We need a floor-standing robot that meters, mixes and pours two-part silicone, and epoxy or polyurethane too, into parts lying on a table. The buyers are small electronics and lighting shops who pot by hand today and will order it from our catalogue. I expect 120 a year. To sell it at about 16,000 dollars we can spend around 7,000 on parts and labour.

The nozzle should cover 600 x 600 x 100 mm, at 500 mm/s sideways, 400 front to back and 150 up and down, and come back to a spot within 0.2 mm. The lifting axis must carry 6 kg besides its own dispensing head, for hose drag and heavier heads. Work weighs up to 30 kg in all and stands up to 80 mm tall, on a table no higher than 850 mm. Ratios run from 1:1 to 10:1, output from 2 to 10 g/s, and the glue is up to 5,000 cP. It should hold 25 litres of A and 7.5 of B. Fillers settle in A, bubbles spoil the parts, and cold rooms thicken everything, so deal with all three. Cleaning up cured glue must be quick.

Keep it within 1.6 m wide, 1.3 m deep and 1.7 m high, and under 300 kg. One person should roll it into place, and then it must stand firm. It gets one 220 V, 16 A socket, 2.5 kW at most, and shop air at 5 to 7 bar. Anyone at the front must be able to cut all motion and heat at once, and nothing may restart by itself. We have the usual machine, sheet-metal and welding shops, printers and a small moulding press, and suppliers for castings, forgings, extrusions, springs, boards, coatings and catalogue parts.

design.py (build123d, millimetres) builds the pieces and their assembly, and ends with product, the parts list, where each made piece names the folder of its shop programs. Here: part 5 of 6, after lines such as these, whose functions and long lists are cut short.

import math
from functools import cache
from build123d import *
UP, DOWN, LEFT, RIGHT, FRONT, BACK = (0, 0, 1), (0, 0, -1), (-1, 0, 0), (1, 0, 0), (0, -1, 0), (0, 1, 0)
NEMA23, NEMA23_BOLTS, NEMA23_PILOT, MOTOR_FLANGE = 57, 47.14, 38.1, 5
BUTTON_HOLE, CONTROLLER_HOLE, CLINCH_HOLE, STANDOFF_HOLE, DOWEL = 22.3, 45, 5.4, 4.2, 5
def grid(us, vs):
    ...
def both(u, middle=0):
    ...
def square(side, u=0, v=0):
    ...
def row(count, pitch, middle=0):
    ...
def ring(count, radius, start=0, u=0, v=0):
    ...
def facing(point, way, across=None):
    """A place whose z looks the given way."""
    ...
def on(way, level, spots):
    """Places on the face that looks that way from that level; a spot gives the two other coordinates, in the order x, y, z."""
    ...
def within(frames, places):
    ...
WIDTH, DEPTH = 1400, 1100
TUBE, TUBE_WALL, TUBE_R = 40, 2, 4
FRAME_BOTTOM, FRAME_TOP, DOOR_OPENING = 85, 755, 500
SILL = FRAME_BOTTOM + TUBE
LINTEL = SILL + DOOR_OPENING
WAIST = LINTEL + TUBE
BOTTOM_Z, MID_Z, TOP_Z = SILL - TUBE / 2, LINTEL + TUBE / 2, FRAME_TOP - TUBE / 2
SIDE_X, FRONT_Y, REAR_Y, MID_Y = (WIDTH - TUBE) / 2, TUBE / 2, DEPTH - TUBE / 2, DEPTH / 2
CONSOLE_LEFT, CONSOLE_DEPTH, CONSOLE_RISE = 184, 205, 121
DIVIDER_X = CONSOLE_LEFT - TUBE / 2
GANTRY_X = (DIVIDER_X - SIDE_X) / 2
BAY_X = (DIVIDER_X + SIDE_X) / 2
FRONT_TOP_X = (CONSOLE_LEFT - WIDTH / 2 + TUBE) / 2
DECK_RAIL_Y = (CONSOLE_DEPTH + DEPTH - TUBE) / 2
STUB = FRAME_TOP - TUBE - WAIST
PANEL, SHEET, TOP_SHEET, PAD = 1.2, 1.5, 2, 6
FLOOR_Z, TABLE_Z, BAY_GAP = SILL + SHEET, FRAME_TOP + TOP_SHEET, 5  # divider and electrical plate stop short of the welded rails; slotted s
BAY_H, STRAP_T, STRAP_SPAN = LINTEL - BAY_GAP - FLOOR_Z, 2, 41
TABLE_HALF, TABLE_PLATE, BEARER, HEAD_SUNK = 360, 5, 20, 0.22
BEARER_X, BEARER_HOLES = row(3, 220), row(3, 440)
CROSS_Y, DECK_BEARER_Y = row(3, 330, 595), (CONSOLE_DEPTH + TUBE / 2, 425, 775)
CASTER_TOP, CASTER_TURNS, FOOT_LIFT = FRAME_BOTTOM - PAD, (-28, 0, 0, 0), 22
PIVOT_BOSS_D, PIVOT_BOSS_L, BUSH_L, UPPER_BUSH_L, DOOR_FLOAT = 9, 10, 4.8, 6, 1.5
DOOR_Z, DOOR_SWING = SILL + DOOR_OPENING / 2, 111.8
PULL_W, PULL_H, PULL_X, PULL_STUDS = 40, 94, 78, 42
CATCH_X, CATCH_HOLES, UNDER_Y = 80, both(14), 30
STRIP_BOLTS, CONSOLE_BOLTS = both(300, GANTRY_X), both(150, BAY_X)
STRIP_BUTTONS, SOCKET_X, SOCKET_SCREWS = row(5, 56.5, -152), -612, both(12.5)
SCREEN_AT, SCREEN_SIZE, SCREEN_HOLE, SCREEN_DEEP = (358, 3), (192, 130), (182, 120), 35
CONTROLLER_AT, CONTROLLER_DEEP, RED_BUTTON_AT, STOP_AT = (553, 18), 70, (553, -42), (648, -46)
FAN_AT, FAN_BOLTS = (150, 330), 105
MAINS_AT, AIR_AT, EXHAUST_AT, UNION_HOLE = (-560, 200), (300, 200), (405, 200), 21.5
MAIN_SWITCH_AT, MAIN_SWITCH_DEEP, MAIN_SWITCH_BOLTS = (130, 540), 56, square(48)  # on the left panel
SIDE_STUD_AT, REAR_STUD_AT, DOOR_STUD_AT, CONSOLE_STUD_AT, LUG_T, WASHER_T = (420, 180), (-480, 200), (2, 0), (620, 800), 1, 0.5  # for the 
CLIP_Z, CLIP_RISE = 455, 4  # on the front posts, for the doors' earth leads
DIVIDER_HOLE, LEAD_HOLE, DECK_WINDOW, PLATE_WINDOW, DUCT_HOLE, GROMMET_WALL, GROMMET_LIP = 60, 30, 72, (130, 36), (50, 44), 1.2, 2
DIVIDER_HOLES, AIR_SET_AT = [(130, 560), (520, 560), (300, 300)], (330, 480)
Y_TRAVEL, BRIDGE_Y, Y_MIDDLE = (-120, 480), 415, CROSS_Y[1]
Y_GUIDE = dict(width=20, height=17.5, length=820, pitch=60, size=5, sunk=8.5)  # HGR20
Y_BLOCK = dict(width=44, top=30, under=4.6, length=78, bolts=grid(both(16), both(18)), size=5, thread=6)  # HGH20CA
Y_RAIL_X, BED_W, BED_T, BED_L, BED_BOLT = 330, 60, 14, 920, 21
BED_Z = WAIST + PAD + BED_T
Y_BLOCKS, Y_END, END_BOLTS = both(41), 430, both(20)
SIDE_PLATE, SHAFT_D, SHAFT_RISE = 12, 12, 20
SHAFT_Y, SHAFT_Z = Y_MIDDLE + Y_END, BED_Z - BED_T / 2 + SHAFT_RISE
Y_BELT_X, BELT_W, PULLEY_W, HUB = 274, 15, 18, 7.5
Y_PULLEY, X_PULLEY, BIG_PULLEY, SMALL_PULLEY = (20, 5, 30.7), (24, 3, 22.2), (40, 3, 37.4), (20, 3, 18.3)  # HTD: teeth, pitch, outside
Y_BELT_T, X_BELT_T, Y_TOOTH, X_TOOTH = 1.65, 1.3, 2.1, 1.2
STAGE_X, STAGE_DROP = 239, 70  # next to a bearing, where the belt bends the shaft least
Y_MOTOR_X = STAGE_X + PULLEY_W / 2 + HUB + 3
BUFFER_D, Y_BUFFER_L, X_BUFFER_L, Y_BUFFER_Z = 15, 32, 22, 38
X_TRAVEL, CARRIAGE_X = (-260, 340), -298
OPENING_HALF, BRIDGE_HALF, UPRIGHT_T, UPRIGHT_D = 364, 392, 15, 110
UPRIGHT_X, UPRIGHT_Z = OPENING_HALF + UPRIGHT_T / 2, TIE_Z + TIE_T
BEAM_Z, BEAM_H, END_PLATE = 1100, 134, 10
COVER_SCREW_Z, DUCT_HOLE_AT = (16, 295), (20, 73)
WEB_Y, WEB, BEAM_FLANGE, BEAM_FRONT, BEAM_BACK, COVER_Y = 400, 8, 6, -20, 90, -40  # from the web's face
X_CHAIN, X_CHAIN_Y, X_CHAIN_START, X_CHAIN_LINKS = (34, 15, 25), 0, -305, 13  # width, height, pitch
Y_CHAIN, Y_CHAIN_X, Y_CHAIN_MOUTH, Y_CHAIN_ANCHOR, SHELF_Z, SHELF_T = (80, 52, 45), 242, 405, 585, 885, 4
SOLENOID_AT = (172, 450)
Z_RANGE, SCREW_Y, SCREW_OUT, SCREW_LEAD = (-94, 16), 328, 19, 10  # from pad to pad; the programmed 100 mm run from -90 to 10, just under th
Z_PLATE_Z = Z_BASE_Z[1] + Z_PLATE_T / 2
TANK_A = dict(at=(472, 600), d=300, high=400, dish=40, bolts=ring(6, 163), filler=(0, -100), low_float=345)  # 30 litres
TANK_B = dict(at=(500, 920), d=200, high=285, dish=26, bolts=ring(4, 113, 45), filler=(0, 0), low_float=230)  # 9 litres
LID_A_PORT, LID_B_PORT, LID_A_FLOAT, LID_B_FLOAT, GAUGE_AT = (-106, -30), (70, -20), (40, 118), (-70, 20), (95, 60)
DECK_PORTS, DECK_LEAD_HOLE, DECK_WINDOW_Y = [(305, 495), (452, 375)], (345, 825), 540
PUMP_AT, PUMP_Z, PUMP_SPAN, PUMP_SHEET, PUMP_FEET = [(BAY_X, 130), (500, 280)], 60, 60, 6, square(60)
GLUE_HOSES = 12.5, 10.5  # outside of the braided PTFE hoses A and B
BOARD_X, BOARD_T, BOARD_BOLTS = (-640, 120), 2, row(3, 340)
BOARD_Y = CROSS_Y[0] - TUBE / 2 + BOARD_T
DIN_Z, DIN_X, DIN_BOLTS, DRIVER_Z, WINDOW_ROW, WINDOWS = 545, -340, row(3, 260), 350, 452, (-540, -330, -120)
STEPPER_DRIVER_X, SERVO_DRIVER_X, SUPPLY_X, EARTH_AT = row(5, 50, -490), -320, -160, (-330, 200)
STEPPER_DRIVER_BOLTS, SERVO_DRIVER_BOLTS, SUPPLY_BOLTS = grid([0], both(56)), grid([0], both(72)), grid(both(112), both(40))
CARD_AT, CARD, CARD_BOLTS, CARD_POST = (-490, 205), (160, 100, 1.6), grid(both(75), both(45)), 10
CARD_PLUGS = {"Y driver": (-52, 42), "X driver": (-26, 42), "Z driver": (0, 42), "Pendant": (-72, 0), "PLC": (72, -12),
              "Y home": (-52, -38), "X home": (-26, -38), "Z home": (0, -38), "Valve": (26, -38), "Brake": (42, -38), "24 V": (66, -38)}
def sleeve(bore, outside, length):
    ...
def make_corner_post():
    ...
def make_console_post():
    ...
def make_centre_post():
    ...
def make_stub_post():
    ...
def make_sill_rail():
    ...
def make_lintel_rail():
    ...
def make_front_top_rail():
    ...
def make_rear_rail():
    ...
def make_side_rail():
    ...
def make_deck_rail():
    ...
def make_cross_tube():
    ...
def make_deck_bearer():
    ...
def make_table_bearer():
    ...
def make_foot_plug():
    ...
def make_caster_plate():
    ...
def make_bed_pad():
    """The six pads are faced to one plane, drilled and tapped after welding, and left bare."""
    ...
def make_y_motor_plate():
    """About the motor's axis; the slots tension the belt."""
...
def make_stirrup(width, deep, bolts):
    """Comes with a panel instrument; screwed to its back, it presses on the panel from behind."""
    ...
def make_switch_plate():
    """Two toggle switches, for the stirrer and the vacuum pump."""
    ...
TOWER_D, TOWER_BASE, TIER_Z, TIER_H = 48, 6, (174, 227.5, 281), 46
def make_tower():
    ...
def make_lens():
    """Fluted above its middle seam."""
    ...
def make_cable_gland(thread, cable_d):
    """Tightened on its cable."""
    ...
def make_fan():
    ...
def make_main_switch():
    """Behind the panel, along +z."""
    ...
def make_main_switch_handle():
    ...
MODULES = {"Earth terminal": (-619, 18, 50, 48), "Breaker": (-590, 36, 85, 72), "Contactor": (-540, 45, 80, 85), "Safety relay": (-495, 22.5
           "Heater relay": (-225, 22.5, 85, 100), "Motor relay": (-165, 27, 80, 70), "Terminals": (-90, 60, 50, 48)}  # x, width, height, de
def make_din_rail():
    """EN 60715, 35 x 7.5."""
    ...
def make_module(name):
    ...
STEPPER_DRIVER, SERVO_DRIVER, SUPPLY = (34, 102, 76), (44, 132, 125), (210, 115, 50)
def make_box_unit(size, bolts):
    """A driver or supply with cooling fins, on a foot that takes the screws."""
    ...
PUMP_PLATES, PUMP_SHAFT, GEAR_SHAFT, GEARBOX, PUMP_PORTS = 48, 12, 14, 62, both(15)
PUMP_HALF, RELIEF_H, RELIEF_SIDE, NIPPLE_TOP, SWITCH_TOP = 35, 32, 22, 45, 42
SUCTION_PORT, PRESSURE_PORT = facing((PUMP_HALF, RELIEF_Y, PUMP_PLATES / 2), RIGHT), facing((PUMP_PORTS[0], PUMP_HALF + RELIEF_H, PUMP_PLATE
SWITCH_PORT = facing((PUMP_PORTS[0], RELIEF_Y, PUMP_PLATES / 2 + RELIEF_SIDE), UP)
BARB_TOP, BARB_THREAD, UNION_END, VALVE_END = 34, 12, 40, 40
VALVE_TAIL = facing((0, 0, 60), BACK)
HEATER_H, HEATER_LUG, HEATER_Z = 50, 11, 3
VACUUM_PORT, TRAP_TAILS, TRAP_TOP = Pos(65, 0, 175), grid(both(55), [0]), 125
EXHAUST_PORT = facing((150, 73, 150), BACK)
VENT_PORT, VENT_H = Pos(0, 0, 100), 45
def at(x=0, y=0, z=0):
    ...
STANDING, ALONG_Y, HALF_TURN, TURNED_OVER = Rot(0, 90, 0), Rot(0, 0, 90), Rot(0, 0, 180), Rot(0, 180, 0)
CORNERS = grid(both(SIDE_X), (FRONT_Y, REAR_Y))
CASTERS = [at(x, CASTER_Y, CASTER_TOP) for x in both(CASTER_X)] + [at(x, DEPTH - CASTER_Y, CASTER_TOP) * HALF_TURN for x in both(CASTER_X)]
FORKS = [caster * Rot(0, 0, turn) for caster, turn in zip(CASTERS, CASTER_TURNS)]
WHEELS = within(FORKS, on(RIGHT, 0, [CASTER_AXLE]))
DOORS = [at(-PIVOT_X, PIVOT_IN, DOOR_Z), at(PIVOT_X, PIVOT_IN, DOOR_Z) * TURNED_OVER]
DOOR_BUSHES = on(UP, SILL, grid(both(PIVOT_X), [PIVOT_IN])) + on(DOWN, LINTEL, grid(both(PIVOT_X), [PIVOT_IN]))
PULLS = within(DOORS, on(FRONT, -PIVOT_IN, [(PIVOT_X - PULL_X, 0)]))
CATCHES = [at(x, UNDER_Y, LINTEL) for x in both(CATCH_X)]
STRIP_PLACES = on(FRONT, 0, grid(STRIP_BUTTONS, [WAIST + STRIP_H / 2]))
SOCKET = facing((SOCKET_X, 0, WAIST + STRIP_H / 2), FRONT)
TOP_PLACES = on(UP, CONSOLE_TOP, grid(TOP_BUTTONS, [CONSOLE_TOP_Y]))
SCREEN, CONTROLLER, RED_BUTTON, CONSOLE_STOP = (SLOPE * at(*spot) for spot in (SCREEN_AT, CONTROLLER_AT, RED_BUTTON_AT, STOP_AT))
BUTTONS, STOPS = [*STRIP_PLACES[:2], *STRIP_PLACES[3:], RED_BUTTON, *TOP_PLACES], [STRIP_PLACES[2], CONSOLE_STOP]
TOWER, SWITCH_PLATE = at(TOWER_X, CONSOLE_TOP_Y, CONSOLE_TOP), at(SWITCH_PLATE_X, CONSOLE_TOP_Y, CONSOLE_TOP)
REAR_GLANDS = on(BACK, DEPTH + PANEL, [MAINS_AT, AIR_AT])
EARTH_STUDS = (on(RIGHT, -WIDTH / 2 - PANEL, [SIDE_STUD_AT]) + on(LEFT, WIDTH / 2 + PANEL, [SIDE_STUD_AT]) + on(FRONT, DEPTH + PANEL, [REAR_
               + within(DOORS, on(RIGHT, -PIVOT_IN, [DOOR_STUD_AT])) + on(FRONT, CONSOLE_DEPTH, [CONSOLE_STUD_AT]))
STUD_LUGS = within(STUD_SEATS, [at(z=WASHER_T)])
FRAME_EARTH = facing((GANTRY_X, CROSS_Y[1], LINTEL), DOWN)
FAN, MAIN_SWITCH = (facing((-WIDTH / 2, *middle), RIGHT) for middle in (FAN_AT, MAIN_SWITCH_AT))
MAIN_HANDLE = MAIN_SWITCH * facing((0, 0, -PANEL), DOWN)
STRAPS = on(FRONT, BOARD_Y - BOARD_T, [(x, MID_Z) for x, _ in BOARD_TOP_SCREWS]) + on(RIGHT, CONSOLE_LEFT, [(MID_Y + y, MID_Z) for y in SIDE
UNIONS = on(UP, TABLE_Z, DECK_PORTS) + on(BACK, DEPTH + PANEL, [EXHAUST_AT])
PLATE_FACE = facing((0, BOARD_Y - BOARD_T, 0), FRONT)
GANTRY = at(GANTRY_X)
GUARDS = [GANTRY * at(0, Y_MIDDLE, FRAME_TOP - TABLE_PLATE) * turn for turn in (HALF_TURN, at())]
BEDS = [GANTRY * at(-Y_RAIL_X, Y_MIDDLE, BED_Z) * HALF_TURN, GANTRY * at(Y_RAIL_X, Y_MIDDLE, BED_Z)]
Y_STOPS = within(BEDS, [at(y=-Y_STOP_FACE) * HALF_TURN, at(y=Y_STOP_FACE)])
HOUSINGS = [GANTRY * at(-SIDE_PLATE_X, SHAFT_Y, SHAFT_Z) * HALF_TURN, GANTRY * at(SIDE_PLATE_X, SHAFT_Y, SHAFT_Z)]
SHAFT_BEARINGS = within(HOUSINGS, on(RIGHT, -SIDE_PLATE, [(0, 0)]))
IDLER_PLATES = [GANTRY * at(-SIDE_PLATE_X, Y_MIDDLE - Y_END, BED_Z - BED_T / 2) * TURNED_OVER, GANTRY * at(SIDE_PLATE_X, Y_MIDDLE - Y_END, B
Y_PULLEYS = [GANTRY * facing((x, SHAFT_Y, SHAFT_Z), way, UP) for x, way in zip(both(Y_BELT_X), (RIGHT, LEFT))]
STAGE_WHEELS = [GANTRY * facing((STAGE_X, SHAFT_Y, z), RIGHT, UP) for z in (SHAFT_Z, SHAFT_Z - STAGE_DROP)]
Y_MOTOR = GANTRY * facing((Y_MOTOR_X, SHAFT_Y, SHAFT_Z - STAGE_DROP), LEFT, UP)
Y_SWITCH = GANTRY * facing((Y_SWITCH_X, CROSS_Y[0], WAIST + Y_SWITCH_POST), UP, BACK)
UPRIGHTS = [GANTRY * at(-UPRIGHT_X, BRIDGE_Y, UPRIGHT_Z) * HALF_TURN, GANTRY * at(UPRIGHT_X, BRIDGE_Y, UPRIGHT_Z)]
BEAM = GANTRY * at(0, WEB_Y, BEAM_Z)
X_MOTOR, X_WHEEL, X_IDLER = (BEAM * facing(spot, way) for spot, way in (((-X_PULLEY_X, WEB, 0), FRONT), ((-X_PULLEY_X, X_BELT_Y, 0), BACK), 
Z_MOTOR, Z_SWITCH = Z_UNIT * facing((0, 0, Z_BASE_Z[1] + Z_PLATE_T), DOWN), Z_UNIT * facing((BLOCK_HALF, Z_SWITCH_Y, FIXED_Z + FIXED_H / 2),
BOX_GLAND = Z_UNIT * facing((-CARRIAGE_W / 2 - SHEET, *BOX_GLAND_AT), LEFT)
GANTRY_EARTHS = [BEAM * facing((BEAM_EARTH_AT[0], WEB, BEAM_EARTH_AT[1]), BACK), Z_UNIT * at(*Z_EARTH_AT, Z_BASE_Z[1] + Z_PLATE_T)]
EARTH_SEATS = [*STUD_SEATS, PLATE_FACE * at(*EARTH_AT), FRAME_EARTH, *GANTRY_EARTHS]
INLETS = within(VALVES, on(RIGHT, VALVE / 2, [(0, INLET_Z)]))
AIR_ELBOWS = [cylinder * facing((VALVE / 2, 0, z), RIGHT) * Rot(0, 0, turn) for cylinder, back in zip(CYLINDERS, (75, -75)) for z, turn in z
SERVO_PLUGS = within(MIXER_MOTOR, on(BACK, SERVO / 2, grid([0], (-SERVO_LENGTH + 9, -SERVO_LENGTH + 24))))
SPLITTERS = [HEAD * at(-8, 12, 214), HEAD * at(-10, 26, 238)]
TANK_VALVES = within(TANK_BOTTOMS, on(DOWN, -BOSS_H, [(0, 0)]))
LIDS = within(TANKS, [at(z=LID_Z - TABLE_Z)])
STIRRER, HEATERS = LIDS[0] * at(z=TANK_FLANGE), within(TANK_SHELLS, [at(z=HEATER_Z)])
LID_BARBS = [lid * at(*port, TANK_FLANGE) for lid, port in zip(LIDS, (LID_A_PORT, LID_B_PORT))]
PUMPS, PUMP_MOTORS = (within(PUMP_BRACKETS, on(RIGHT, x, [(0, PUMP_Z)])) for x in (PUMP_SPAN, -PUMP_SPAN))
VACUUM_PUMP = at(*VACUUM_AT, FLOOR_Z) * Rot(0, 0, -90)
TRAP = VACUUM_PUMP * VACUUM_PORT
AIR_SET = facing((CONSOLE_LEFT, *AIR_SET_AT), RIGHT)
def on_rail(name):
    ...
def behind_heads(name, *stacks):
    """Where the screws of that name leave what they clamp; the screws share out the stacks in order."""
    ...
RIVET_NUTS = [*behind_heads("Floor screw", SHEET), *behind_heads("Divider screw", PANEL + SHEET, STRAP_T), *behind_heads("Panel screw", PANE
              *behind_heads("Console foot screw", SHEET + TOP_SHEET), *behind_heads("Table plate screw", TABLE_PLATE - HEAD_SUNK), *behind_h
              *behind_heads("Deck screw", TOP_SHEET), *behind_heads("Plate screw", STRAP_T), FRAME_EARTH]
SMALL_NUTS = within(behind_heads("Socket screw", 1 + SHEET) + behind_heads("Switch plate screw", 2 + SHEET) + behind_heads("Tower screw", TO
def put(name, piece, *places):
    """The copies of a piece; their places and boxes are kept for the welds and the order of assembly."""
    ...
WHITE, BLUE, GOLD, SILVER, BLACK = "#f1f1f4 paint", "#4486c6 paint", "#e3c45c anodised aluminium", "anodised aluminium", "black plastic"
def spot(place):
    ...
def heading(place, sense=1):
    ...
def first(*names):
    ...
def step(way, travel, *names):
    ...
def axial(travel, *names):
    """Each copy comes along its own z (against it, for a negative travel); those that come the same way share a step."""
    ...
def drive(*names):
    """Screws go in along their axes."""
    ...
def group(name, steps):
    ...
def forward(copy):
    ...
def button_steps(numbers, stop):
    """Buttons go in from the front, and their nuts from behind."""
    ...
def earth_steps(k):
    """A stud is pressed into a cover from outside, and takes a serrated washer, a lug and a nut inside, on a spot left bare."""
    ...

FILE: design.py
def cover_steps():
    strip = first("Button strip") + step(UP, 5, ("Clinch nut", 1, 2)) + button_steps((1, 2, 3, 4), 1) + step(FRONT, 10, "Pendant socket") + drive("Socket screw") + axial(6, ("Small nut", 1, 2))
    steps = group("strip", strip) + step(FRONT, 50, "@strip") + axial(50, "Strip screw")
    console = first("Console shell") + step(UP, 5, ("Clinch nut", 3, 4)) + step(LEFT, 10, "Console cheek-1") + step(RIGHT, 10, "Console cheek-2") + button_steps((5, 6, 7, 8), 2)
    console += step(forward("Touch screen-1"), 40, "Touch screen", "Screen glass") + step(forward("Touch screen-1"), 75, "Temperature controller")
    console += axial(-SCREEN_DEEP, "Screen stirrup") + axial(-CONTROLLER_DEEP, "Controller stirrup") + drive("Stirrup screw")
    console += step(UP, 20, "Switch plate") + step(UP, 10, "Stack light", "Green lens", "Amber lens", "Red lens") + drive("Switch plate screw", "Tower screw")
    console += axial(6, ("Small nut", 3, 4, 5, 6, 7)) + earth_steps(6)
    steps += group("console", console) + step(UP, 100, "@console") + axial(50, "Console screw") + drive("Console foot screw")
    left = first("Left panel") + step(RIGHT, 20, "Fan", "Main switch") + step(LEFT, 20, "Main switch handle") + drive("Fan screw", "Main switch screw") + earth_steps(1)
    steps += group("left panel", left) + step(LEFT, 65, "@left panel")
    steps += group("right panel", first("Right panel") + earth_steps(2)) + step(RIGHT, 15, "@right panel")
    steps += step(DOWN, 10, "Door catch") + drive("Catch screw")
    for k in (1, 2):
        door = first(("Door", k)) + step(FRONT, 16, ("Door pull", k)) + axial(8, ("Pull nut", 2 * k - 1, 2 * k)) + axial(-7, ("Door bush", k), ("Upper door bush", k)) + earth_steps(3 + k)
        steps += group(f"door {k}", door) + step(FRONT, 30, f"@door {k}")
    rear = first("Rear panel") + step(BACK, 12, "Rear gland") + step(FRONT, 10, "Rear gland nut") + step(BACK, 45, "Bulkhead union-3") + step(FRONT, 45, "Barb nut-3") + earth_steps(3)
    return steps + drive("Pivot screw") + group("rear panel", rear) + step(BACK, 45, "@rear panel") + drive("Panel screw")


# ================================================================ cables and hoses
LEAD, AIR, BRAID, VACUUM, EARTH = "black rubber", "black plastic", "#8b877c rubber", "#55585c plastic", "#9ab52c plastic"
FACE_Y, FRONT_LANE, BACK_LANE = BOARD_Y - BOARD_T, 85, 320


def point(body, where, way):
    return [body, [round(v, 2) for v in Vector(*where)], [round(v, 4) + 0 for v in Vector(*way).normalized()]]


def run(body, d, *corners):
    """Points along straight runs, with bends of 3.5 diameters' radius."""
    corners = [Vector(*corner) for corner in corners]
    points = [point(body, corners[0], corners[1] - corners[0])]
    for before, here, after in zip(corners, corners[1:], corners[2:]):
        a, b = here - before, after - here
        cut = min(3.5 * d * math.tan(math.radians(a.get_angle(b)) / 2), 0.49 * a.length, 0.49 * b.length)
        points += [point(body, here - a.normalized() * cut, a), point(body, here + b.normalized() * cut, b)] if cut > 0.1 else [point(body, here, a)]
    return points + [point(body, corners[-1], corners[-1] - corners[-2])]


def cable(d, through, finish=LEAD):
    return {"d": d, "finish": finish, "through": through}


def wire(d, *corners, finish=LEAD):
    return cable(d, run("frame", d, *corners), finish)


def into(body, place, z):
    """The end of a hose that goes into a mouth at that height on the place's z."""
    return point(body, spot(place * at(z=z)), heading(place, -1))


def under(name, u=0, drop=WINDOW_ROW):
    """From a module's lower terminals down to the wiring level."""
    x, _, high, deep = MODULES[name]
    return [(x + u, FACE_Y - 0.45 * deep, DIN_Z - high / 2), (x + u, FACE_Y - 0.45 * deep, drop)]


def over(name, u=0):
    x, _, high, deep = MODULES[name]
    return [(x + u, FACE_Y - 0.45 * deep, DIN_Z + high / 2), (x + u, FACE_Y - 0.45 * deep, LINTEL + 10)]


def plugged(x, size, v, level=WINDOW_ROW):
    """From the plug of a driver or supply out to the front, and on to a level."""
    x += size[0] / 2 - 8
    return [(x, FACE_Y - size[2] - 10, DRIVER_Z + v), (x, FACE_Y - size[2] - 55, DRIVER_Z + v), (x, FACE_Y - size[2] - 55, level)]


def driver(k, v, level=WINDOW_ROW):
    return plugged(STEPPER_DRIVER_X[k], STEPPER_DRIVER, v, level)


def card(plug, out=60):
    u, v = CARD_PLUGS[plug]
    return [(CARD_AT[0] + u, FACE_Y - CARD_POST + BOARD_T - CARD[2], CARD_AT[1] + v), (CARD_AT[0] + u, FACE_Y - out, CARD_AT[1] + v)]


def window(k, u):
    return [(WINDOWS[k] + u, FACE_Y - 70, WINDOW_ROW), (WINDOWS[k] + u, BACK_LANE, WINDOW_ROW)]


def divider(k, lane, d=6):
    """Through one of the divider's holes toward the wet bay."""
    (y, z), reach = ring(12, 20, 0, *DIVIDER_HOLES[k])[lane], 10 + 4 * d
    return [(CONSOLE_LEFT - reach, y, z), (CONSOLE_LEFT + reach, y, z)]


def behind(place, deep, d=5):
    """From the back of a panel instrument."""
    return [spot(place * at(z=-deep)), spot(place * at(z=-deep - 4 * d))]


def cabinet_cables():
    mains = [(MAINS_AT[0], DEPTH + 330, 5), (MAINS_AT[0], DEPTH + 130, 5), (MAINS_AT[0], DEPTH + 90, MAINS_AT[1]), spot(REAR_GLANDS[0]), (MAINS_AT[0], 420, MAINS_AT[1]), (WINDOWS[0] - 48, 420, WINDOW_ROW)]
    sheath = (WINDOWS[0] - 48, 180, WINDOW_ROW)  # from here the cord's three cores part
    cables = [wire(10, *mains, sheath), wire(4, sheath, (sheath[0], 160, WINDOW_ROW), (-619, 160, 490), *under("Earth terminal", 0, 490)[::-1], finish=EARTH)]
    for u in both(9):  # live and neutral, each a core of 2.5 mm2
        inlet, outlet = ([spot(MAIN_SWITCH * at(u, v, MAIN_SWITCH_DEEP + out)) for out in (0, 30 + u / 2)] for v in both(16))
        cables += [wire(4, sheath, (sheath[0], inlet[0][1], WINDOW_ROW), *inlet[::-1]), wire(4, *outlet, (-590 + u, outlet[0][1], 478), *under("Breaker", u, 478)[::-1]),
                   wire(4, *over("Breaker", u), *over("Contactor", -u)[::-1]), wire(4, *under("Contactor", 12 + u / 2, 472 + u / 3), *under("Terminals", -22 - u / 2, 472 + u / 3)[::-1])]
    cables += [wire(7, *over("Breaker"), *over("Control supply")[::-1]), wire(3, *under("Safety relay", -5, 470), *under("Contactor", 2, 470)[::-1]),
               wire(5, *under("Terminals", 20), *plugged(SUPPLY_X, SUPPLY, 30)[::-1]), wire(5, *under("Terminals", -8, 440), *plugged(SERVO_DRIVER_X, SERVO_DRIVER, 40, 440)[::-1]),
               wire(4, *under("Earth terminal", -5, 425), (-624, 110, 425), (-280, 110, 425), (-280, 110, EARTH_AT[1]), (EARTH_AT[0] + 5, FACE_Y - 3.6, EARTH_AT[1]), finish=EARTH),
               wire(4, *under("Control supply", 20, 462), *under("PLC", -55, 462)[::-1]), wire(3, *under("Control supply", -22, 462), *under("Safety relay", 6, 462)[::-1]),
               wire(4, *under("Safety relay", 0, 455), (-360, FRONT_LANE, 455), (-360, FRONT_LANE, 165), *card("24 V")[::-1]),
               wire(4, *under("PLC", -40, 465), (-352, FRONT_LANE, 465), (-352, FRONT_LANE, 190), *card("PLC")[::-1]),
               wire(3, (-WIDTH / 2 + 20, FAN_AT[0], FAN_AT[1] + 60), (-WIDTH / 2 + 20, FAN_AT[0], 445), *under("Control supply", -10, 445)[::-1]),
               wire(4, *under("PLC", 10, 470), *plugged(SERVO_DRIVER_X, SERVO_DRIVER, 15, 470)[::-1]),
               *[wire(3, *card("Brake", 140), *driver(k, 2, 240)[::-1]) for k in range(3)]]
    for name, u in grid(("Heater relay", "Motor relay"), (0, 27)):
        cables += [wire(4, *over("Terminals", -u / 2), *over(name, u)[::-1]), wire(3, *under("PLC", 58 - u / 4, 475), *under(name, u - 6, 475)[::-1])]
    for k in range(len(STEPPER_DRIVER_X)):
        cables.append(wire(4, *plugged(SUPPLY_X, SUPPLY, -8 * k, 275 - 5 * k), *driver(k, -32, 275 - 5 * k)[::-1]))
        source = card(f"{'YXZ'[k]} driver", 131) if k < 3 else under("PLC", 8 * k - 50, 432)
        cables.append(wire(3, *source, *(driver(k, -12, 250) if k < 3 else driver(k, 30, 432))[::-1]))
    y_motor, y_switch = spot(Y_MOTOR * at(-NEMA23 / 2, 0, -60)), spot(Y_SWITCH * at(0, 6.5, 1.5))
    cables += [wire(7, *driver(0, 10), *window(0, -25), (y_motor[0], y_motor[1], WINDOW_ROW), y_motor),
               wire(3, y_switch, (y_switch[0] - 25, *y_switch[1:]), (y_switch[0] - 25, FRONT_LANE - 10, 670), (y_switch[0] - 25, FRONT_LANE - 10, 167), *card("Y home", 160)[::-1]),
               wire(6, *under("Motor relay", 31), *window(2, -14), *divider(2, 3), (218, 420, 345), (218, 790, 345), *behind(VACUUM_PUMP * facing((0, 0, 100), RIGHT), 190, 16)[::-1])]
    for k, (_, y) in enumerate(PUMP_AT):
        motor = spot(PUMP_MOTORS[k] * at(0, NEMA23 / 2, -GEARBOX - 60))
        cables.append(wire(6, *driver(3 + k, 10, 415 + 8 * k), (100, 110, 415 + 8 * k), *divider(0, 8 + k), (motor[0], y, 480), motor))
        switch = [spot(PUMPS[k] * SWITCH_PORT * at(z=SWITCH_TOP + out)) for out in (0, 22)]
        cables.append(wire(4, *switch, (*switch[1][:2], 400), (330, 290, 320), *divider(2, 9 + k, 4)[::-1], *window(1, 20 - 8 * k)[::-1], *under("PLC", 41 + 8 * k)[::-1]))
    return cables

def earth_leads():
    """Each cover that a hand touches has a lead of its own, to the frame's lug or to the earth terminal."""
    def lug(k, way):
        return [spot(STUD_LUGS[k] * at(z=LUG_T + 1.6) * at(*way)), spot(STUD_LUGS[k] * at(z=30) * at(*way))]

    def door(k, name, side):
        return [point(name, spot(STUD_LUGS[k] * at(6, 0, LUG_T + 1.6)), (-side, 1, 0))]

    def clipped(side):
        return [(side * 625, 62, 390), *[(side * SIDE_X, TUBE + CLIP_RISE, z) for z in both(25, CLIP_Z)], (side * 640, 100, CLIP_Z + 25)]

    x, y, low = GANTRY_X, CROSS_Y[1], LINTEL - 30
    frame = [(x, y - 7, low), (x, y - 7, LINTEL - WASHER_T - LUG_T)]
    wet = [[*divider(2, lane, 3)[::-1], (100, 440, low), *frame] for lane in (0, 6)]
    leads = [[*lug(0, (7, 0)), (-640, 420, 400), *window(0, -15)[::-1], *under("Earth terminal")[::-1]], [*lug(1, (7, 0)), (670, 420, 330), (400, 330, 330), *wet[0]],
             [*lug(2, (7, 0)), (-470, 1040, low), *frame], [*lug(5, (7, 0)), (620, 150, 590), *divider(0, 7, 3)[::-1], (60, 100, LINTEL + 10), (-614, 100, LINTEL + 10), *over("Earth terminal", 5)[::-1]]]
    main = wire(4, *under("Earth terminal", 5), *window(0, -35), (-575, 400, low), *frame, finish=EARTH)
    left = run("frame", 3, *clipped(-1), (-632, 190, 490), (-632, 190, LINTEL + 10), *over("Earth terminal", -5)[::-1])
    right = run("frame", 3, *clipped(1), (590, 100, 420), (300, 290, 330), *wet[1])
    return [main] + [wire(3, *lead, finish=EARTH) for lead in leads] + [cable(3, door(3, "left door", -1) + left, EARTH), cable(3, door(4, "right door", 1) + right, EARTH)]


def control_cables():
    cables = [wire(4, *behind(SOCKET, 8, 14), (SOCKET_X, 64, 480), (-630, 64, 205), *card("Pendant", 160)[::-1])]
    for k, place in enumerate(STRIP_PLACES):
        end = over("Safety relay") if k == 2 else over("Safety relay", 9) if k == 3 else over("PLC", 10 * k - 55)  # the stop, and the amber reset button
        cables.append(wire(4, *behind(place, BUTTON_DEEP), (spot(place)[0], 75, LINTEL + 10), *end[::-1]))
    cables.append(wire(3, *under("Safety relay", 9.5, 474), *under("PLC", -61, 474)[::-1]))  # the relay's signal contact
    for catch, u in zip(CATCHES, (-6, -2)):
        x = spot(catch)[0]
        cables.append(wire(3, spot(catch * at(0, 7, -12)), (x, 90, LINTEL - 12), (x - 40, 90, LINTEL + 10), *over("Safety relay", u)[::-1]))
    console = [(RED_BUTTON, BUTTON_DEEP), (CONSOLE_STOP, BUTTON_DEEP), (SCREEN * at(0, -40), SCREEN_DEEP), (CONTROLLER * at(0, -17), CONTROLLER_DEEP), (TOWER, 0), (SWITCH_PLATE * at(-7), 18)]
    console += [(place, BUTTON_DEEP) for place in TOP_PLACES]
    for k, (place, deep) in enumerate(console):
        end = over("Safety relay", 6) if k == 1 else over("Heater relay", 6) if k == 3 else over("PLC", 7 * k)
        start = behind(place, deep)
        cables.append(wire(4, *start, (start[1][0], 150, 590), *divider(0, (k + 10) % 12, 4)[::-1], (60, 100, LINTEL + 10), *end[::-1]))
    loop_b, supply = (behind(CONTROLLER * at(u, -17), CONTROLLER_DEEP) for u in both(12))  # the temperature controller's second output and its mains lead
    middle_lane = [(x, *DIVIDER_HOLES[0]) for x in both(26, CONSOLE_LEFT)]
    return cables + [wire(4, *loop_b, (loop_b[1][0], 150, 580), *middle_lane[::-1], (60, 110, LINTEL + 10), *over("Heater relay", 33)[::-1]),
                     wire(5, *supply, (supply[1][0], 150, 560), (300, 270, 340), *divider(2, 4, 5)[::-1], window(2, 36)[1], *under("Terminals", 6)[::-1])]


def tank_cables():
    def from_lid(d, lane, start, source):
        x, y = ring(3, 7, 0, *DECK_LEAD_HOLE)[lane]
        return wire(d, *start, (x, y, start[-1][2]), (x, y, 600), (250, 640, 600), *divider(1, 1 + lane, d)[::-1], *source)

    def leaving(name, u, k, lane):
        return (under(name, u) + window(k, lane))[::-1]

    cables = [from_lid(6, 0, [spot(STIRRER * at(0, y, 70)) for y in (62, 100)], leaving("Motor relay", 4, 2, -40))]
    for k, (lid, at_lid, tank) in enumerate(zip(LIDS, (LID_A_FLOAT, LID_B_FLOAT), (TANK_A, TANK_B))):
        cables.append(from_lid(4, k + 1, [spot(lid * at(*at_lid, z)) for z in (14, 45)], leaving("PLC", 25 + 8 * k, 1, 35 + 8 * k)))
        heater = HEATERS[k] * at(-tank["d"] / 2 - 24, 0, HEATER_H / 2)
        cables.append(wire(6, spot(heater), spot(heater * at(-45)), *divider(1, 10 + k)[::-1], *leaving("Heater relay", 4 + 26 * k, 2, -56 + 8 * k)))
        sensor = spot(HEATERS[k] * at(-tank["d"] / 2 - 14, -18, HEATER_H / 2))
        way = [(sensor[0], sensor[1] - 25, sensor[2]), (312, 800 if k else 530, 590 + 5 * k), (312, 330, 590 + 5 * k), (CONTROLLER_AT[0], 160, 590 + 5 * k)]
        cables.append(wire(3, sensor, *way, *behind(CONTROLLER * at(17, 10 * k), CONTROLLER_DEEP, 3)[::-1]))
    vent, plug = spot(TRAP * VENT_PORT * at(z=VENT_H)), behind(VACUUM_PUMP * facing((0, -20, 100), RIGHT), 190, 10)
    cables.append(wire(4, vent, (*vent[:2], 480), (225, vent[1], 480), (225, 560, 335), (225, plug[1][1], 335), *plug[::-1]))
    switch = AIR_SET * at(40, 15, 28)
    return cables + [wire(3, spot(switch), spot(switch * at(0, 90)), *divider(1, 6, 3)[::-1], *leaving("PLC", 17, 1, 27))]


Y_FIXED_Z, Y_MOVING_Z, Y_LINKS = TABLE_Z + Y_CHAIN[1] / 2, SHELF_Z + Y_CHAIN[1] / 2, 2 * Y_CHAIN[2]
Y_ROLLING, Y_BEND_R = 12 * Y_CHAIN[2], (Y_MOVING_Z - Y_FIXED_Z) / 2  # twelve links roll between the end links, and reach from buffer to buffer
Y_BEND_Y = (Y_CHAIN_ANCHOR + Y_CHAIN_MOUTH + Y_ROLLING - math.pi * Y_BEND_R) / 2 + Y_LINKS
X_LYING_Z, X_MOVING_Z = BEAM_Z + (BEAM_H + X_CHAIN[1]) / 2, BEAM_Z + Z_PLATE_Z + 16
X_LYING_END, X_MOVING_END = GANTRY_X + X_CHAIN_START + X_CHAIN_LINKS * X_CHAIN[2], CARRIAGE_X + X_CHAIN[2]
X_ROLLING, X_BEND_R = 18 * X_CHAIN[2], (X_MOVING_Z - X_LYING_Z) / 2  # eighteen links roll between the lying run and the end link, and reach from buffer to buffer
X_BEND_X = (X_LYING_END + X_MOVING_END + X_ROLLING - math.pi * X_BEND_R) / 2


def y_loop(u, v=0):
    """The big chain's rolling run."""
    x, low, high = Y_CHAIN_X + u, Y_FIXED_Z + v, Y_MOVING_Z - v
    lying = [point("frame", (x, y, low), BACK) for y in (Y_CHAIN_ANCHOR + Y_LINKS, Y_BEND_Y)]
    carried = [point("bridge", (x, y, high), FRONT) for y in (Y_BEND_Y, Y_CHAIN_MOUTH + Y_LINKS)]
    return lying + [point("bridge", (x, Y_BEND_Y + Y_BEND_R - v, Y_FIXED_Z + Y_BEND_R), UP)] + carried


def x_loop(v):
    """The small chain's rolling run."""
    y = WEB_Y + X_CHAIN_Y + v
    return [point("bridge", (x, y, X_LYING_Z), RIGHT) for x in (X_LYING_END, X_BEND_X)] + [point("carriage", (x, y, X_MOVING_Z), LEFT) for x in (X_BEND_X, X_MOVING_END)]


def to_bridge(d, u, v, *corners):
    """Up through the deck and round the big chain, in the lane u, v."""
    x, y = Y_CHAIN_X + u, DECK_WINDOW_Y - 12 - v
    return run("frame", d, *corners, (x, y, 660), (x, y, Y_FIXED_Z + v), (x, Y_CHAIN_ANCHOR + 30, Y_FIXED_Z + v)) + y_loop(u, v)


def mouth(u, v):
    return [(Y_CHAIN_X + u, Y_CHAIN_MOUTH + 10, Y_MOVING_Z - v), (Y_CHAIN_X + u, Y_CHAIN_MOUTH - 45, Y_MOVING_Z - v)]


def to_beam(d, lane, source, *corners):
    """A lead from the electrical plate, through the chain and up the duct into the beam."""
    u, enter, y = row(6, 9)[lane], (424, 433, 441, 447, 452)[lane], (426, 445, 453, 458.5, 462)[lane]
    duct, bay = SHELF_LEFT - 7.5, BEAM_Z - 38
    way = [*mouth(u, 8), (Y_CHAIN_X + u, Y_CHAIN_MOUTH - 45, 795), (175, enter, 795), (duct, enter, 795), (duct, y, 835), (duct, y, bay), (-470, y, bay)]
    return to_bridge(d, u, 8, *source, *divider(1, (4, 5, 7, 8, 9)[lane], d)) + run("bridge", d, *way, *corners)


def out_of_beam(d, v, *corners):
    """Up through the beam's grommet and round the small chain, in the lane v."""
    x, y = GANTRY_X + BEAM_LEAD_HOLE[0], WEB_Y + BEAM_LEAD_HOLE[1] + 0.8 * v
    way = [point("bridge", (x, y, BEAM_Z + 66), UP), point("bridge", (x + 24, WEB_Y + v + 8, X_LYING_Z + 10), (1, -0.5, -0.15)), point("bridge", (x + 56, WEB_Y + v, X_LYING_Z), RIGHT)]
    return way + x_loop(v) + run("carriage", d, (CARRIAGE_X + 10, WEB_Y + v, X_MOVING_Z), *corners)


def under_grommet(v):
    y = WEB_Y + BEAM_LEAD_HOLE[1] + 0.8 * v + 6
    return [(-530, y, BEAM_Z + 40), (GANTRY_X + BEAM_LEAD_HOLE[0] + 30, y, BEAM_Z + 40)]


def to_carriage(d, lane, source, v, *corners):
    return to_beam(d, lane, source, *under_grommet(v)) + out_of_beam(d, v, *corners)


def gantry_earth():
    """From the frame's lug through the big chain to the beam, and on through the small one to the Z unit."""
    u, v, y, duct = -8, -6, 418, SHELF_LEFT - 7.5
    frame, beam, z_unit = ([spot(place * at(-7, 0, z)) for z in (2.5, 18)] for place in (FRAME_EARTH, *GANTRY_EARTHS))
    first_run = to_bridge(3, u, v, *frame, (100, 420, LINTEL - 40), *divider(2, 2, 3), (215, 260, 420), (215, 260, 600))
    first_run += run("bridge", 3, *mouth(u, v), (Y_CHAIN_X + u, Y_CHAIN_MOUTH - 45, 803), (175, y, 803), (duct, y, 803), (duct, y, BEAM_Z - 38), (-440, y + 8, BEAM_Z - 38), *beam[::-1])
    second_run = run("bridge", 3, *beam, *under_grommet(3.3)) + out_of_beam(3, 3.3, (CARRIAGE_X - 12, WEB_Y + 3.3, X_MOVING_Z + 12), *z_unit[::-1])
    return [cable(3, first_run, EARTH), cable(3, second_run, EARTH)]


def gantry_cables():
    def from_card(plug, lane):
        return [*card(plug, 160), (WINDOWS[1] + lane, FRONT_LANE - 12, 200), (WINDOWS[1] + lane, FRONT_LANE - 12, WINDOW_ROW), window(1, lane)[1]]

    x_motor, x_hole = spot(X_MOTOR * at(NEMA23 / 2, 0, -50)), spot(BEAM * at(X_LEAD_HOLE[0], 0, X_LEAD_HOLE[1]))
    cables = [cable(7, to_beam(7, 0, driver(1, 10) + window(0, 12), (-520, x_motor[1], BEAM_Z), x_motor)),
              cable(3, to_beam(3, 4, from_card("X home", -60), (x_hole[0] + 6, 430, x_hole[2]), (x_hole[0] - 1, WEB_Y - 1.7, x_hole[2]), (x_hole[0] - 20, WEB_Y - 1.7, x_hole[2]))),
              cable(7, to_carriage(7, 1, driver(2, 10) + window(0, 50), -8.5, (CARRIAGE_X - 36, 391.5, X_MOVING_Z), (CARRIAGE_X - 36, 405, 1300), (CARRIAGE_X, 405, 1300), (CARRIAGE_X, SCREW_Y + 27, 1300)))]
    x, y = CARRIAGE_X + Z_LEAD_HOLE[0], SCREW_Y + Z_LEAD_HOLE[1]
    cables.append(cable(3, to_carriage(3, 3, from_card("Z home", -54), -1.5, (CARRIAGE_X - 20, WEB_Y - 1.5, X_MOVING_Z), (CARRIAGE_X - 20, 372, 1255), (x, 372, 1255), (x, y, 1255), (x, y, 1195), spot(Z_SWITCH * at(0, -6.5, 2)))))
    gland, plugs = spot(BOX_GLAND), [spot(plug * at(-12, 0, 3.5)) for plug in SERVO_PLUGS]
    servo = to_carriage(7, 2, plugged(SERVO_DRIVER_X, SERVO_DRIVER, -15) + window(1, 0), 8.5, (CARRIAGE_X - 22, 408.5, X_MOVING_Z), (CARRIAGE_X - 15, *gland[1:]), (gland[0] - 24, *gland[1:]))
    servo += [point("carriage", (-418, 345, 1306), (-0.8, -0.4, -0.5)), point("carriage", (-464, 325, 1251), (-0.1, -0.2, -1)), point("slide", (-385, 290, 1200), (1, -0.6, -0.1))]
    cables += [cable(7, servo + [point("slide", plugs[0], RIGHT)]), cable(5, servo[-1:] + [point("slide", plugs[1], RIGHT)])]
    coil = (SOLENOID_AT[0], SOLENOID_AT[1] - 58, SHELF_Z + 25)
    u = row(6, 9)[5]
    return cables + [cable(4, to_bridge(4, u, 8, *from_card("Valve", -48), *divider(1, 0, 4)) + run("bridge", 4, *mouth(u, 8), (coil[0], coil[1] - 32, coil[2]), coil))]


ARCH = [  # stations of the hose bundle: body, middle, heading, and the way across it
    ("bridge", (191, 392, 1072), (-0.3, -0.1, 1), RIGHT), ("bridge", (162, 378, 1190), (-0.1, 0, 1), RIGHT), ("bridge", (153, 390, 1352), (-0.1, 0, 1), RIGHT),
    # The free span bows forward, which gives it the length for the head at the far left and fully down
    ("bridge", (128, 420, 1460), (-0.53, 0.28, 0.8), (1, 0, 0.6)), ("carriage", (-274, 180, 1417), (-0.6, 0.7, -0.35), (-0.5, 0, 0.85)), ("carriage", (-317, 263, 1348), (0, 0.25, -1), LEFT)]


def in_bundle(middle, way, across, x, y):
    return Vector(middle) + Vector(across) * x + Vector(way).cross(Vector(across)).normalized() * y


def arch(x, y):
    """Up the mast, over, and down in front of the Z housing; x and y place a hose in the bundle."""
    return [point(body, in_bundle(middle, way, across, x, y), way) for body, middle, way, across in ARCH]


def hose_ties():
    ties = []
    for k, (body, middle, way, across) in enumerate(ARCH):
        back = [(21, 24), (18, 36), (2, 36), (-17, 6)] if k == 2 else [(15, 8.5), (-15, 8.5)]
        corners = [(0, -11.5), (11.5, -11.5), (17, 3), *back, (-17, 3), (-11.5, -11.5), (0, -11.5)]
        ties.append(cable(2, run(body, 1, *(in_bundle(middle, way, across, x, y) for x, y in corners)), "white plastic"))
    return ties


def hoses():
    """Hoses of 16 x 20 go on the 16 mm tails, and hoses of 12 x 16 on the 12 mm ones; the braided glue hoses have swivel nuts."""
    cables = []
    for k, (side, inlet) in enumerate(((1, INLET_A), (-1, INLET_B))):
        suction, pressure = spot(PUMPS[k] * SUCTION_PORT * at(z=BARB_TOP)), spot(PUMPS[k] * PRESSURE_PORT * at(z=NIPPLE_TOP))
        valve = spot(TANK_VALVES[k] * VALVE_TAIL * at(z=VALVE_END))
        way = [(valve[0], 490, valve[2])] if k == 0 else [(valve[0], 820, valve[2]), (645, 720, 320), (645, 540, 260)]
        cables.append(wire(20, valve, *way, (suction[0], 410, suction[2]), suction, finish="clear"))
        d, u = GLUE_HOSES[k], 22 - 14 * k
        glue = to_bridge(d, u, -6, pressure, (*pressure[:2], 440 + 14 * k), (Y_CHAIN_X + u, 400, 600), (Y_CHAIN_X + u, 470, 600))
        glue += [point("bridge", mouth(u, -6)[0], FRONT), point("bridge", (228 + u, 372, 960), (-0.1, 0, 1))] + arch(d / 2 * side, -4)
        glue += [point("carriage", (-372, 270, 1226), (-0.45, 0, -0.9)) if k == 0 else point("carriage", (-244, 270, 1227), (0.55, 0, -0.85)), into("slide", INLETS[k] * riser(inlet), inlet["riser"])]
        cables.append(cable(d, glue, BRAID))
        outlet = (SOLENOID_AT[0], SOLENOID_AT[1] + (-10, 8)[k], SHELF_Z + 46)
        air = [point("bridge", outlet, UP), point("bridge", (200 + 4 * side, outlet[1], 985), (0.1, -0.4, 1))] + arch(12 * side, 4) + [into("slide", SPLITTERS[k], 14)]
        cables.append(cable(6, air, AIR))
        for elbow, way in zip(AIR_ELBOWS[k::2], (LEFT, RIGHT)):
            cables.append(cable(4, [point("slide", spot(SPLITTERS[k] * at(17 * way[0])), way), into("slide", elbow * on(BACK, 0, [(0, ELBOW_OUT)])[0], ELBOW_UP)], AIR))
        port, (x, y) = spot(TRAP * at(*TRAP_TAILS[k], TRAP_TOP)), DECK_PORTS[k]
        cables.append(wire(16, port, (*port[:2], 500), (x, y, 640), (x, y, TABLE_Z - UNION_END), finish=VACUUM))
    exhaust, union = spot(VACUUM_PUMP * EXHAUST_PORT), spot(UNIONS[2] * at(z=-UNION_END))
    cables.append(wire(16, exhaust, (union[0] + 20, *exhaust[1:]), (union[0], 600, union[2]), union, finish=VACUUM))
    inlet, outlet = (spot(AIR_SET * at(u, 0, 28)) for u in (55, -25))
    cables.append(wire(10, (AIR_AT[0], DEPTH + 330, 5), (AIR_AT[0], DEPTH + 130, 5), (AIR_AT[0], DEPTH + 90, AIR_AT[1]), (AIR_AT[0], 900, AIR_AT[1]), (inlet[0], 700, inlet[2]), inlet, finish=AIR))
    feed = to_bridge(6, -20, -6, outlet, (outlet[0], 240, outlet[2]), (outlet[0] + 10, 240, 615))
    cables.append(cable(6, feed + run("bridge", 6, *mouth(-20, -6), (192, 360, 902), (192, 425, 902), (SOLENOID_AT[0] + 11, 445, 902)), AIR))
    barbs = UNIONS[:2]
    cables.append(cable(20, [point("frame", spot(barbs[0] * at(z=BARB_TOP)), UP), point("frame", (305, 500, 930), (0.05, 0.05, 1)), point("frame", (335, 535, 1020), (0.7, 0.7, 0)),
                             point("frame", (364, 568, 920), (0.05, 0.05, -1)), into("frame", LID_BARBS[0], BARB_TOP)], VACUUM))
    cables.append(cable(20, [point("frame", spot(barbs[1] * at(z=BARB_TOP)), UP), point("frame", (490, 390, 900), (0.7, 0.2, 0.7)), point("frame", (585, 420, 938), (0.9, 0.4, 0)),
                             point("frame", (622, 480, 895), (0, 0.8, -0.6)), point("frame", (590, 720, 870), (-0.15, 1, 0.1)), into("frame", LID_BARBS[1], BARB_TOP)], VACUUM))
    return cables


def rolling_runs():
    return [cable(X_CHAIN[1], x_loop(v), BLACK) for v in both((X_CHAIN[0] - X_CHAIN[1]) / 2)] + [cable(20, y_loop(u), BLACK) for u in both(Y_CHAIN[0] / 2 - 10)]


if __name__ == "__main__":
    assembly = Compound(children=[
        *put("Corner post", make_corner_post(), [at(x, y, (FRAME_BOTTOM + FRAME_TOP) / 2) * STANDING for x, y in CORNERS if (x, y) != (SIDE_X, FRONT_Y)]),  # Corner post
        *put("Console post", make_console_post(), at(SIDE_X, FRONT_Y, (FRAME_BOTTOM + WAIST) / 2) * STANDING),  # Console post
        *put("Centre post", make_centre_post(), at(0, FRONT_Y, DOOR_Z) * STANDING, at(DIVIDER_X, REAR_Y, DOOR_Z) * STANDING),  # Centre post
        *put("Stub post", make_stub_post(), [at(x, y, WAIST + STUB / 2) * STANDING for x, y in ((DIVIDER_X, FRONT_Y), (SIDE_X, DECK_BEARER_Y[0]), (DIVIDER_X, REAR_Y))]),  # Stub post
        *put("Sill rail", make_sill_rail(), at(0, FRONT_Y, BOTTOM_Z)),  # Sill rail
        *put("Lintel rail", make_lintel_rail(), at(0, FRONT_Y, MID_Z)),  # Lintel rail
        *put("Front top rail", make_front_top_rail(), at(FRONT_TOP_X, FRONT_Y, TOP_Z)),  # Front top rail
        *put("Rear rail", make_rear_rail(), [at(0, REAR_Y, z) for z in (BOTTOM_Z, MID_Z, TOP_Z)]),  # Rear rail
        *put("Side rail", make_side_rail(), [at(-SIDE_X, MID_Y, z) * Rot(0, 0, -90) for z in (BOTTOM_Z, MID_Z, TOP_Z)], at(DIVIDER_X, MID_Y, MID_Z) * ALONG_Y,
             [at(x, MID_Y, z) * ALONG_Y for x, z in grid((GANTRY_X, DIVIDER_X, BAY_X, SIDE_X), [BOTTOM_Z]) + [(SIDE_X, MID_Z), (DIVIDER_X, TOP_Z)]]),  # Side rail
        *put("Deck rail", make_deck_rail(), at(SIDE_X, DECK_RAIL_Y, TOP_Z) * ALONG_Y),  # Deck rail
        *put("Cross tube", make_cross_tube(), [at(GANTRY_X, y, MID_Z) for y in CROSS_Y]),  # Cross tube
        *put("Deck bearer", make_deck_bearer(), [at(BAY_X, y, TOP_Z) for y in DECK_BEARER_Y]),  # Deck bearer
        *put("Table bearer", make_table_bearer(), [at(GANTRY_X + x, MID_Y, FRAME_TOP - TABLE_PLATE - BEARER / 2) * ALONG_Y for x in BEARER_X]),  # Table bearer
        *put("Pivot boss", make_pivot_boss(), within(DOOR_BUSHES, [at(z=-PIVOT_BOSS_L)])),  # Pivot boss
        *put("Foot plug", make_foot_plug(), [at(x, y, FRAME_BOTTOM) for x, y in CORNERS]),  # Foot plug
        *put("Caster plate", make_caster_plate(), CASTERS),  # Caster plate
        *put("Bed pad", make_bed_pad(), [at(GANTRY_X + x, y, WAIST) for x, y in grid(both(Y_RAIL_X), CROSS_Y)]),  # Bed pad
        *put("Y motor plate", make_y_motor_plate(), GANTRY * at(Y_MOTOR_X, SHAFT_Y, SHAFT_Z - STAGE_DROP)),  # Y motor plate
        *put("Foot", make_foot(), [at(x, y, FOOT_LIFT) for x, y in CORNERS]),  # Foot
        *put("Foot nut", make_nut("ISO4035", 16), on(DOWN, FRAME_BOTTOM, CORNERS)),  # Foot nut
        *put("Caster top", make_caster_top(), CASTERS),  # Caster top
        *put("Caster fork", make_caster_fork(), FORKS),  # Caster fork
        *put("Caster wheel", make_caster_wheel(), WHEELS),  # Caster wheel
        *put("Floor", make_floor(), at(0, MID_Y, SILL)),  # Floor
        *put("Divider", make_divider(), at(CONSOLE_LEFT, MID_Y, FLOOR_Z)),  # Divider
        *put("Divider nut", make_clinch_nut(), within(STRAPS[3:], on(DOWN, -PANEL, [(0, -STRAP_SPAN)]))),  # Divider nut
        *put("Strap", make_strap(), STRAPS),  # Strap
        *put("Left panel", make_left_panel(), at(-WIDTH / 2)),  # Left panel
        *put("Right panel", make_right_panel(), at(WIDTH / 2)),  # Right panel
        *put("Rear panel", make_rear_panel(), at(0, DEPTH)),  # Rear panel
        *put("Fan", make_fan(), FAN),  # Fan
        *put("Main switch", make_main_switch(), MAIN_SWITCH),  # Main switch
        *put("Main switch handle", make_main_switch_handle(), MAIN_HANDLE),  # Main switch handle
        *put("Rear gland", make_cable_gland(20, 10), REAR_GLANDS),  # Rear gland
        *put("Rear gland nut", hex_nut(20, 26, 5), within(REAR_GLANDS, on(DOWN, -PANEL, [(0, 0)]))),  # Rear gland nut
        *put("Door", make_door(), DOORS),  # Door
        *put("Door bush", make_door_bush(), DOOR_BUSHES[:2]),  # Door bush
        *put("Upper door bush", make_upper_door_bush(), DOOR_BUSHES[2:]),  # Upper door bush
        *put("Door pull", make_door_pull(), PULLS),  # Door pull
        *put("Pull nut", make_nut("ISO4032", 3), within(PULLS, on(DOWN, -PANEL, grid([0], both(PULL_STUDS))))),  # Pull nut
        *put("Door catch", make_catch(), CATCHES),  # Door catch
        *put("Button strip", make_button_strip(), at(GANTRY_X, 0, WAIST)),  # Button strip
        *put("Clinch nut", make_clinch_nut(), on(UP, WAIST + SHEET, grid(STRIP_BOLTS + CONSOLE_BOLTS, [UNDER_Y]))),  # Clinch nut
        *put("Pendant socket", make_socket(), SOCKET),  # Pendant socket
        *put("Button", make_button(), BUTTONS),  # Button
        *put("Stop button", make_button(41, 6), STOPS),  # Stop button
        *put("Button nut", hex_nut(BUTTON_BARREL, 26, 5), within(BUTTONS + STOPS, on(DOWN, -SHEET, [(0, 0)]))),  # Button nut
        *put("Selector knob", make_selector_knob(), BUTTONS[0] * Rot(0, 0, -40)),  # Selector knob
        *put("Green cap", make_button_cap(), BUTTONS[1]),  # Green cap
        *put("Amber cap", make_button_cap(), BUTTONS[2]),  # Amber cap
        *put("Red cap", make_button_cap(), BUTTONS[3:5]),  # Red cap
        *put("Black cap", make_button_cap(), BUTTONS[5:]),  # Black cap
        *put("Mushroom", make_mushroom(), STOPS),  # Mushroom
        *put("Console shell", make_console_shell(), at()),  # Console shell
        *put("Console cheek", make_console_cheek(), at(CONSOLE_LEFT + 0.5), at(WIDTH / 2 - SHEET)),  # Console cheek
        *put("Touch screen", make_screen(), SCREEN),  # Touch screen
        *put("Screen glass", make_screen_glass(), SCREEN),  # Screen glass
        *put("Screen stirrup", make_stirrup(SCREEN_HOLE[0], SCREEN_DEEP, grid(both(60), [0])), SCREEN),  # Screen stirrup
        *put("Temperature controller", make_controller(), CONTROLLER),  # Temperature controller
        *put("Controller stirrup", make_stirrup(CONTROLLER_HOLE, CONTROLLER_DEEP, [(0, 0)]), CONTROLLER),  # Controller stirrup
        *put("Switch plate", make_switch_plate(), SWITCH_PLATE),  # Switch plate
        *put("Stack light", make_tower(), TOWER),  # Stack light
        *put("Green lens", make_lens(), TOWER * at(z=TIER_Z[0])),  # Green lens
        *put("Amber lens", make_lens(), TOWER * at(z=TIER_Z[1])),  # Amber lens
        *put("Red lens", make_lens(), TOWER * at(z=TIER_Z[2])),  # Red lens
        *put("Table plate", make_table_plate(), at(GANTRY_X, MID_Y, FRAME_TOP)),  # Table plate
        *put("Slot guard", make_slot_guard(), GUARDS),  # Slot guard
        *put("Table", make_table(), at(GANTRY_X, MID_Y, FRAME_TOP)),  # Table
        *put("Side strip", make_side_strip(), at(GANTRY_X, MID_Y, TABLE_Z) * TURNED_OVER, at(GANTRY_X, MID_Y, FRAME_TOP)),  # Side strip
        *put("Deck", make_deck(), at(z=FRAME_TOP)),  # Deck
        *put("Electrical plate", make_electrical_plate(), at(y=BOARD_Y)),  # Electrical plate
        *put("DIN rail", make_din_rail(), PLATE_FACE * at(DIN_X, DIN_Z)),  # DIN rail
        *put("Earth terminal", make_module("Earth terminal"), on_rail("Earth terminal")),  # Earth terminal
        *put("Breaker", make_module("Breaker"), on_rail("Breaker")),  # Breaker
        *put("Contactor", make_module("Contactor"), on_rail("Contactor")),  # Contactor
        *put("Safety relay", make_module("Safety relay"), on_rail("Safety relay")),  # Safety relay

        *put("Control supply", make_module("Control supply"), on_rail("Control supply")),  # Control supply
        *put("PLC", make_module("PLC"), on_rail("PLC")),  # PLC
        *put("Heater relay", make_module("Heater relay"), on_rail("Heater relay"), on_rail("Heater relay") * at(26)),  # Heater relay
        *put("Motor relay", make_module("Motor relay"), on_rail("Motor relay"), on_rail("Motor relay") * at(29)),  # Motor relay
        *put("Terminals", make_module("Terminals"), on_rail("Terminals")),  # Terminals
        *put("Stepper driver", make_box_unit(STEPPER_DRIVER, STEPPER_DRIVER_BOLTS), [PLATE_FACE * at(x, DRIVER_Z) for x in STEPPER_DRIVER_X]),  # Stepper driver
        *put("Servo driver", make_box_unit(SERVO_DRIVER, SERVO_DRIVER_BOLTS), PLATE_FACE * at(SERVO_DRIVER_X, DRIVER_Z)),  # Servo driver
        *put("Motor supply", make_box_unit(SUPPLY, SUPPLY_BOLTS), PLATE_FACE * at(SUPPLY_X, DRIVER_Z)),  # Motor supply
        *put("Earth washer", sleeve(4.3, 8, WASHER_T), EARTH_SEATS),  # Earth washer
        *put("Earth lug", sleeve(4.3, 10, LUG_T), within(EARTH_SEATS, [at(z=WASHER_T)])),  # Earth lug
        *put("Cable clip", make_cable_clip(), on(BACK, TUBE, grid(both(SIDE_X), [CLIP_Z]))),  # Cable clip
        *put("Earth stud", make_earth_stud(), EARTH_STUDS),  # Earth stud
        *put("Earth nut", make_lock_nut(4), within(STUD_LUGS, [at(z=LUG_T)])),  # Earth nut
        *put("Rivet nut", make_rivet_nut(), RIVET_NUTS),  # Rivet nut
        *put("Plate nut", make_clinch_nut(), within(PLATE_FACE, on(DOWN, -BOARD_T, DIN_SCREWS + DRIVER_SCREWS + BOARD_TOP_SCREWS + [EARTH_AT]))),  # Plate nut
        *put("Small nut", make_nut("ISO4032", 3), SMALL_NUTS),  # Small nut
        *put("Deck nut", make_lock_nut(4), within(behind_heads("Deck chain screw", Y_CHAIN[1] / 7 + TOP_SHEET), [TURNED_OVER])),  # Deck nut
        *put("Divider grommet", make_grommet(DIVIDER_HOLE, DIVIDER_HOLE, DIVIDER_HOLE / 2, PANEL), on(RIGHT, CONSOLE_LEFT, DIVIDER_HOLES)),  # Divider grommet
        *put("Plate grommet", make_grommet(*PLATE_WINDOW, PLATE_WINDOW[1] / 2, BOARD_T), within(PLATE_FACE, on(UP, 0, grid(WINDOWS, [WINDOW_ROW])))),  # Plate grommet
        *put("Lead grommet", make_grommet(LEAD_HOLE, LEAD_HOLE, LEAD_HOLE / 2, TOP_SHEET), at(*DECK_LEAD_HOLE, TABLE_Z)),  # Lead grommet
        *put("Deck grommet", make_grommet(DECK_WINDOW, DECK_WINDOW, 10, TOP_SHEET), at(Y_CHAIN_X, DECK_WINDOW_Y, TABLE_Z)),  # Deck grommet
        *put("Beam grommet", make_grommet(LEAD_HOLE, LEAD_HOLE, LEAD_HOLE / 2, BEAM_FLANGE), BEAM * at(*BEAM_LEAD_HOLE, BEAM_H / 2)),  # Beam grommet
        *put("Cover grommet", make_grommet(*DUCT_HOLE, DUCT_HOLE[1] / 2, SHEET), within(UPRIGHTS[1], on(RIGHT, BRIDGE_HALF - UPRIGHT_X, [DUCT_HOLE_AT]))),  # Cover grommet
        *put("Card post", sleeve(3, STANDOFF_HOLE, CARD_POST), within(PLATE_FACE, on(UP, -BOARD_T, CARD_SCREWS))),  # Card post
        *put("Motion card", make_motion_card(), PLATE_FACE * at(*CARD_AT, CARD_POST - BOARD_T)),  # Motion card
        *put("Floor nut", make_lock_nut(6), on(DOWN, SILL, BOARD_FOOT_BOLTS + FLOOR_BOLTS + VACUUM_BOLTS)),  # Floor nut
        *put("Y bed", make_y_bed(), BEDS),  # Y bed
        *put("Y rail", make_rail(Y_GUIDE), BEDS),  # Y rail
        *put("Y block", make_runner(Y_GUIDE, Y_BLOCK), [at(GANTRY_X + x, BRIDGE_Y + y, BED_Z) for x, y in grid(both(Y_RAIL_X), Y_BLOCKS)]),  # Y block
        *put("Y stop", make_y_stop(), Y_STOPS),  # Y stop
        *put("Y buffer", make_buffer(Y_BUFFER_L), within(Y_STOPS, on(FRONT, 0, [(0, Y_BUFFER_Z)]))),  # Y buffer
        *put("Shaft housing", make_shaft_housing(), HOUSINGS),  # Shaft housing
        *put("Shaft bearing", make_outer_ring("6001"), SHAFT_BEARINGS),  # Shaft bearing
        *put("Shaft bearing ring", make_inner_ring("6001"), SHAFT_BEARINGS),  # Shaft bearing ring
        *put("Cross shaft", make_cross_shaft(), GANTRY * at(0, SHAFT_Y, SHAFT_Z)),  # Cross shaft
        *put("Shaft spacer", make_shaft_spacer(), within(HOUSINGS, on(LEFT, -SIDE_PLATE, [(0, 0)]))),  # Shaft spacer
        *put("Y pulley", make_pulley(Y_PULLEY, SHAFT_D), Y_PULLEYS),  # Y pulley
        *put("Big pulley", make_pulley(BIG_PULLEY, SHAFT_D), STAGE_WHEELS[0]),  # Big pulley
        *put("Small pulley", make_pulley(SMALL_PULLEY, 8), STAGE_WHEELS[1]),  # Small pulley
        *put("Stage belt", make_belt(BIG_PULLEY, SMALL_PULLEY, STAGE_DROP, X_BELT_T), GANTRY * facing((STAGE_X, SHAFT_Y, SHAFT_Z), RIGHT, DOWN)),  # Stage belt
        *put("Y belt", make_belt(Y_PULLEY, Y_PULLEY, 2 * Y_END, Y_BELT_T), within(GANTRY, [facing((x, SHAFT_Y, SHAFT_Z), RIGHT, FRONT) for x in both(Y_BELT_X)])),  # Y belt
        *put("Y motor", make_stepper(76, brake=32), Y_MOTOR),  # Y motor
        *put("Y rotor", make_stepper_rotor(76, 24), Y_MOTOR),  # Y rotor
        *put("Y motor nut", make_lock_nut(4), within(Y_MOTOR, on(UP, PAD, square(NEMA23_BOLTS)))),  # Y motor nut
        *put("Y idler plate", make_y_idler_plate(), IDLER_PLATES),  # Y idler plate
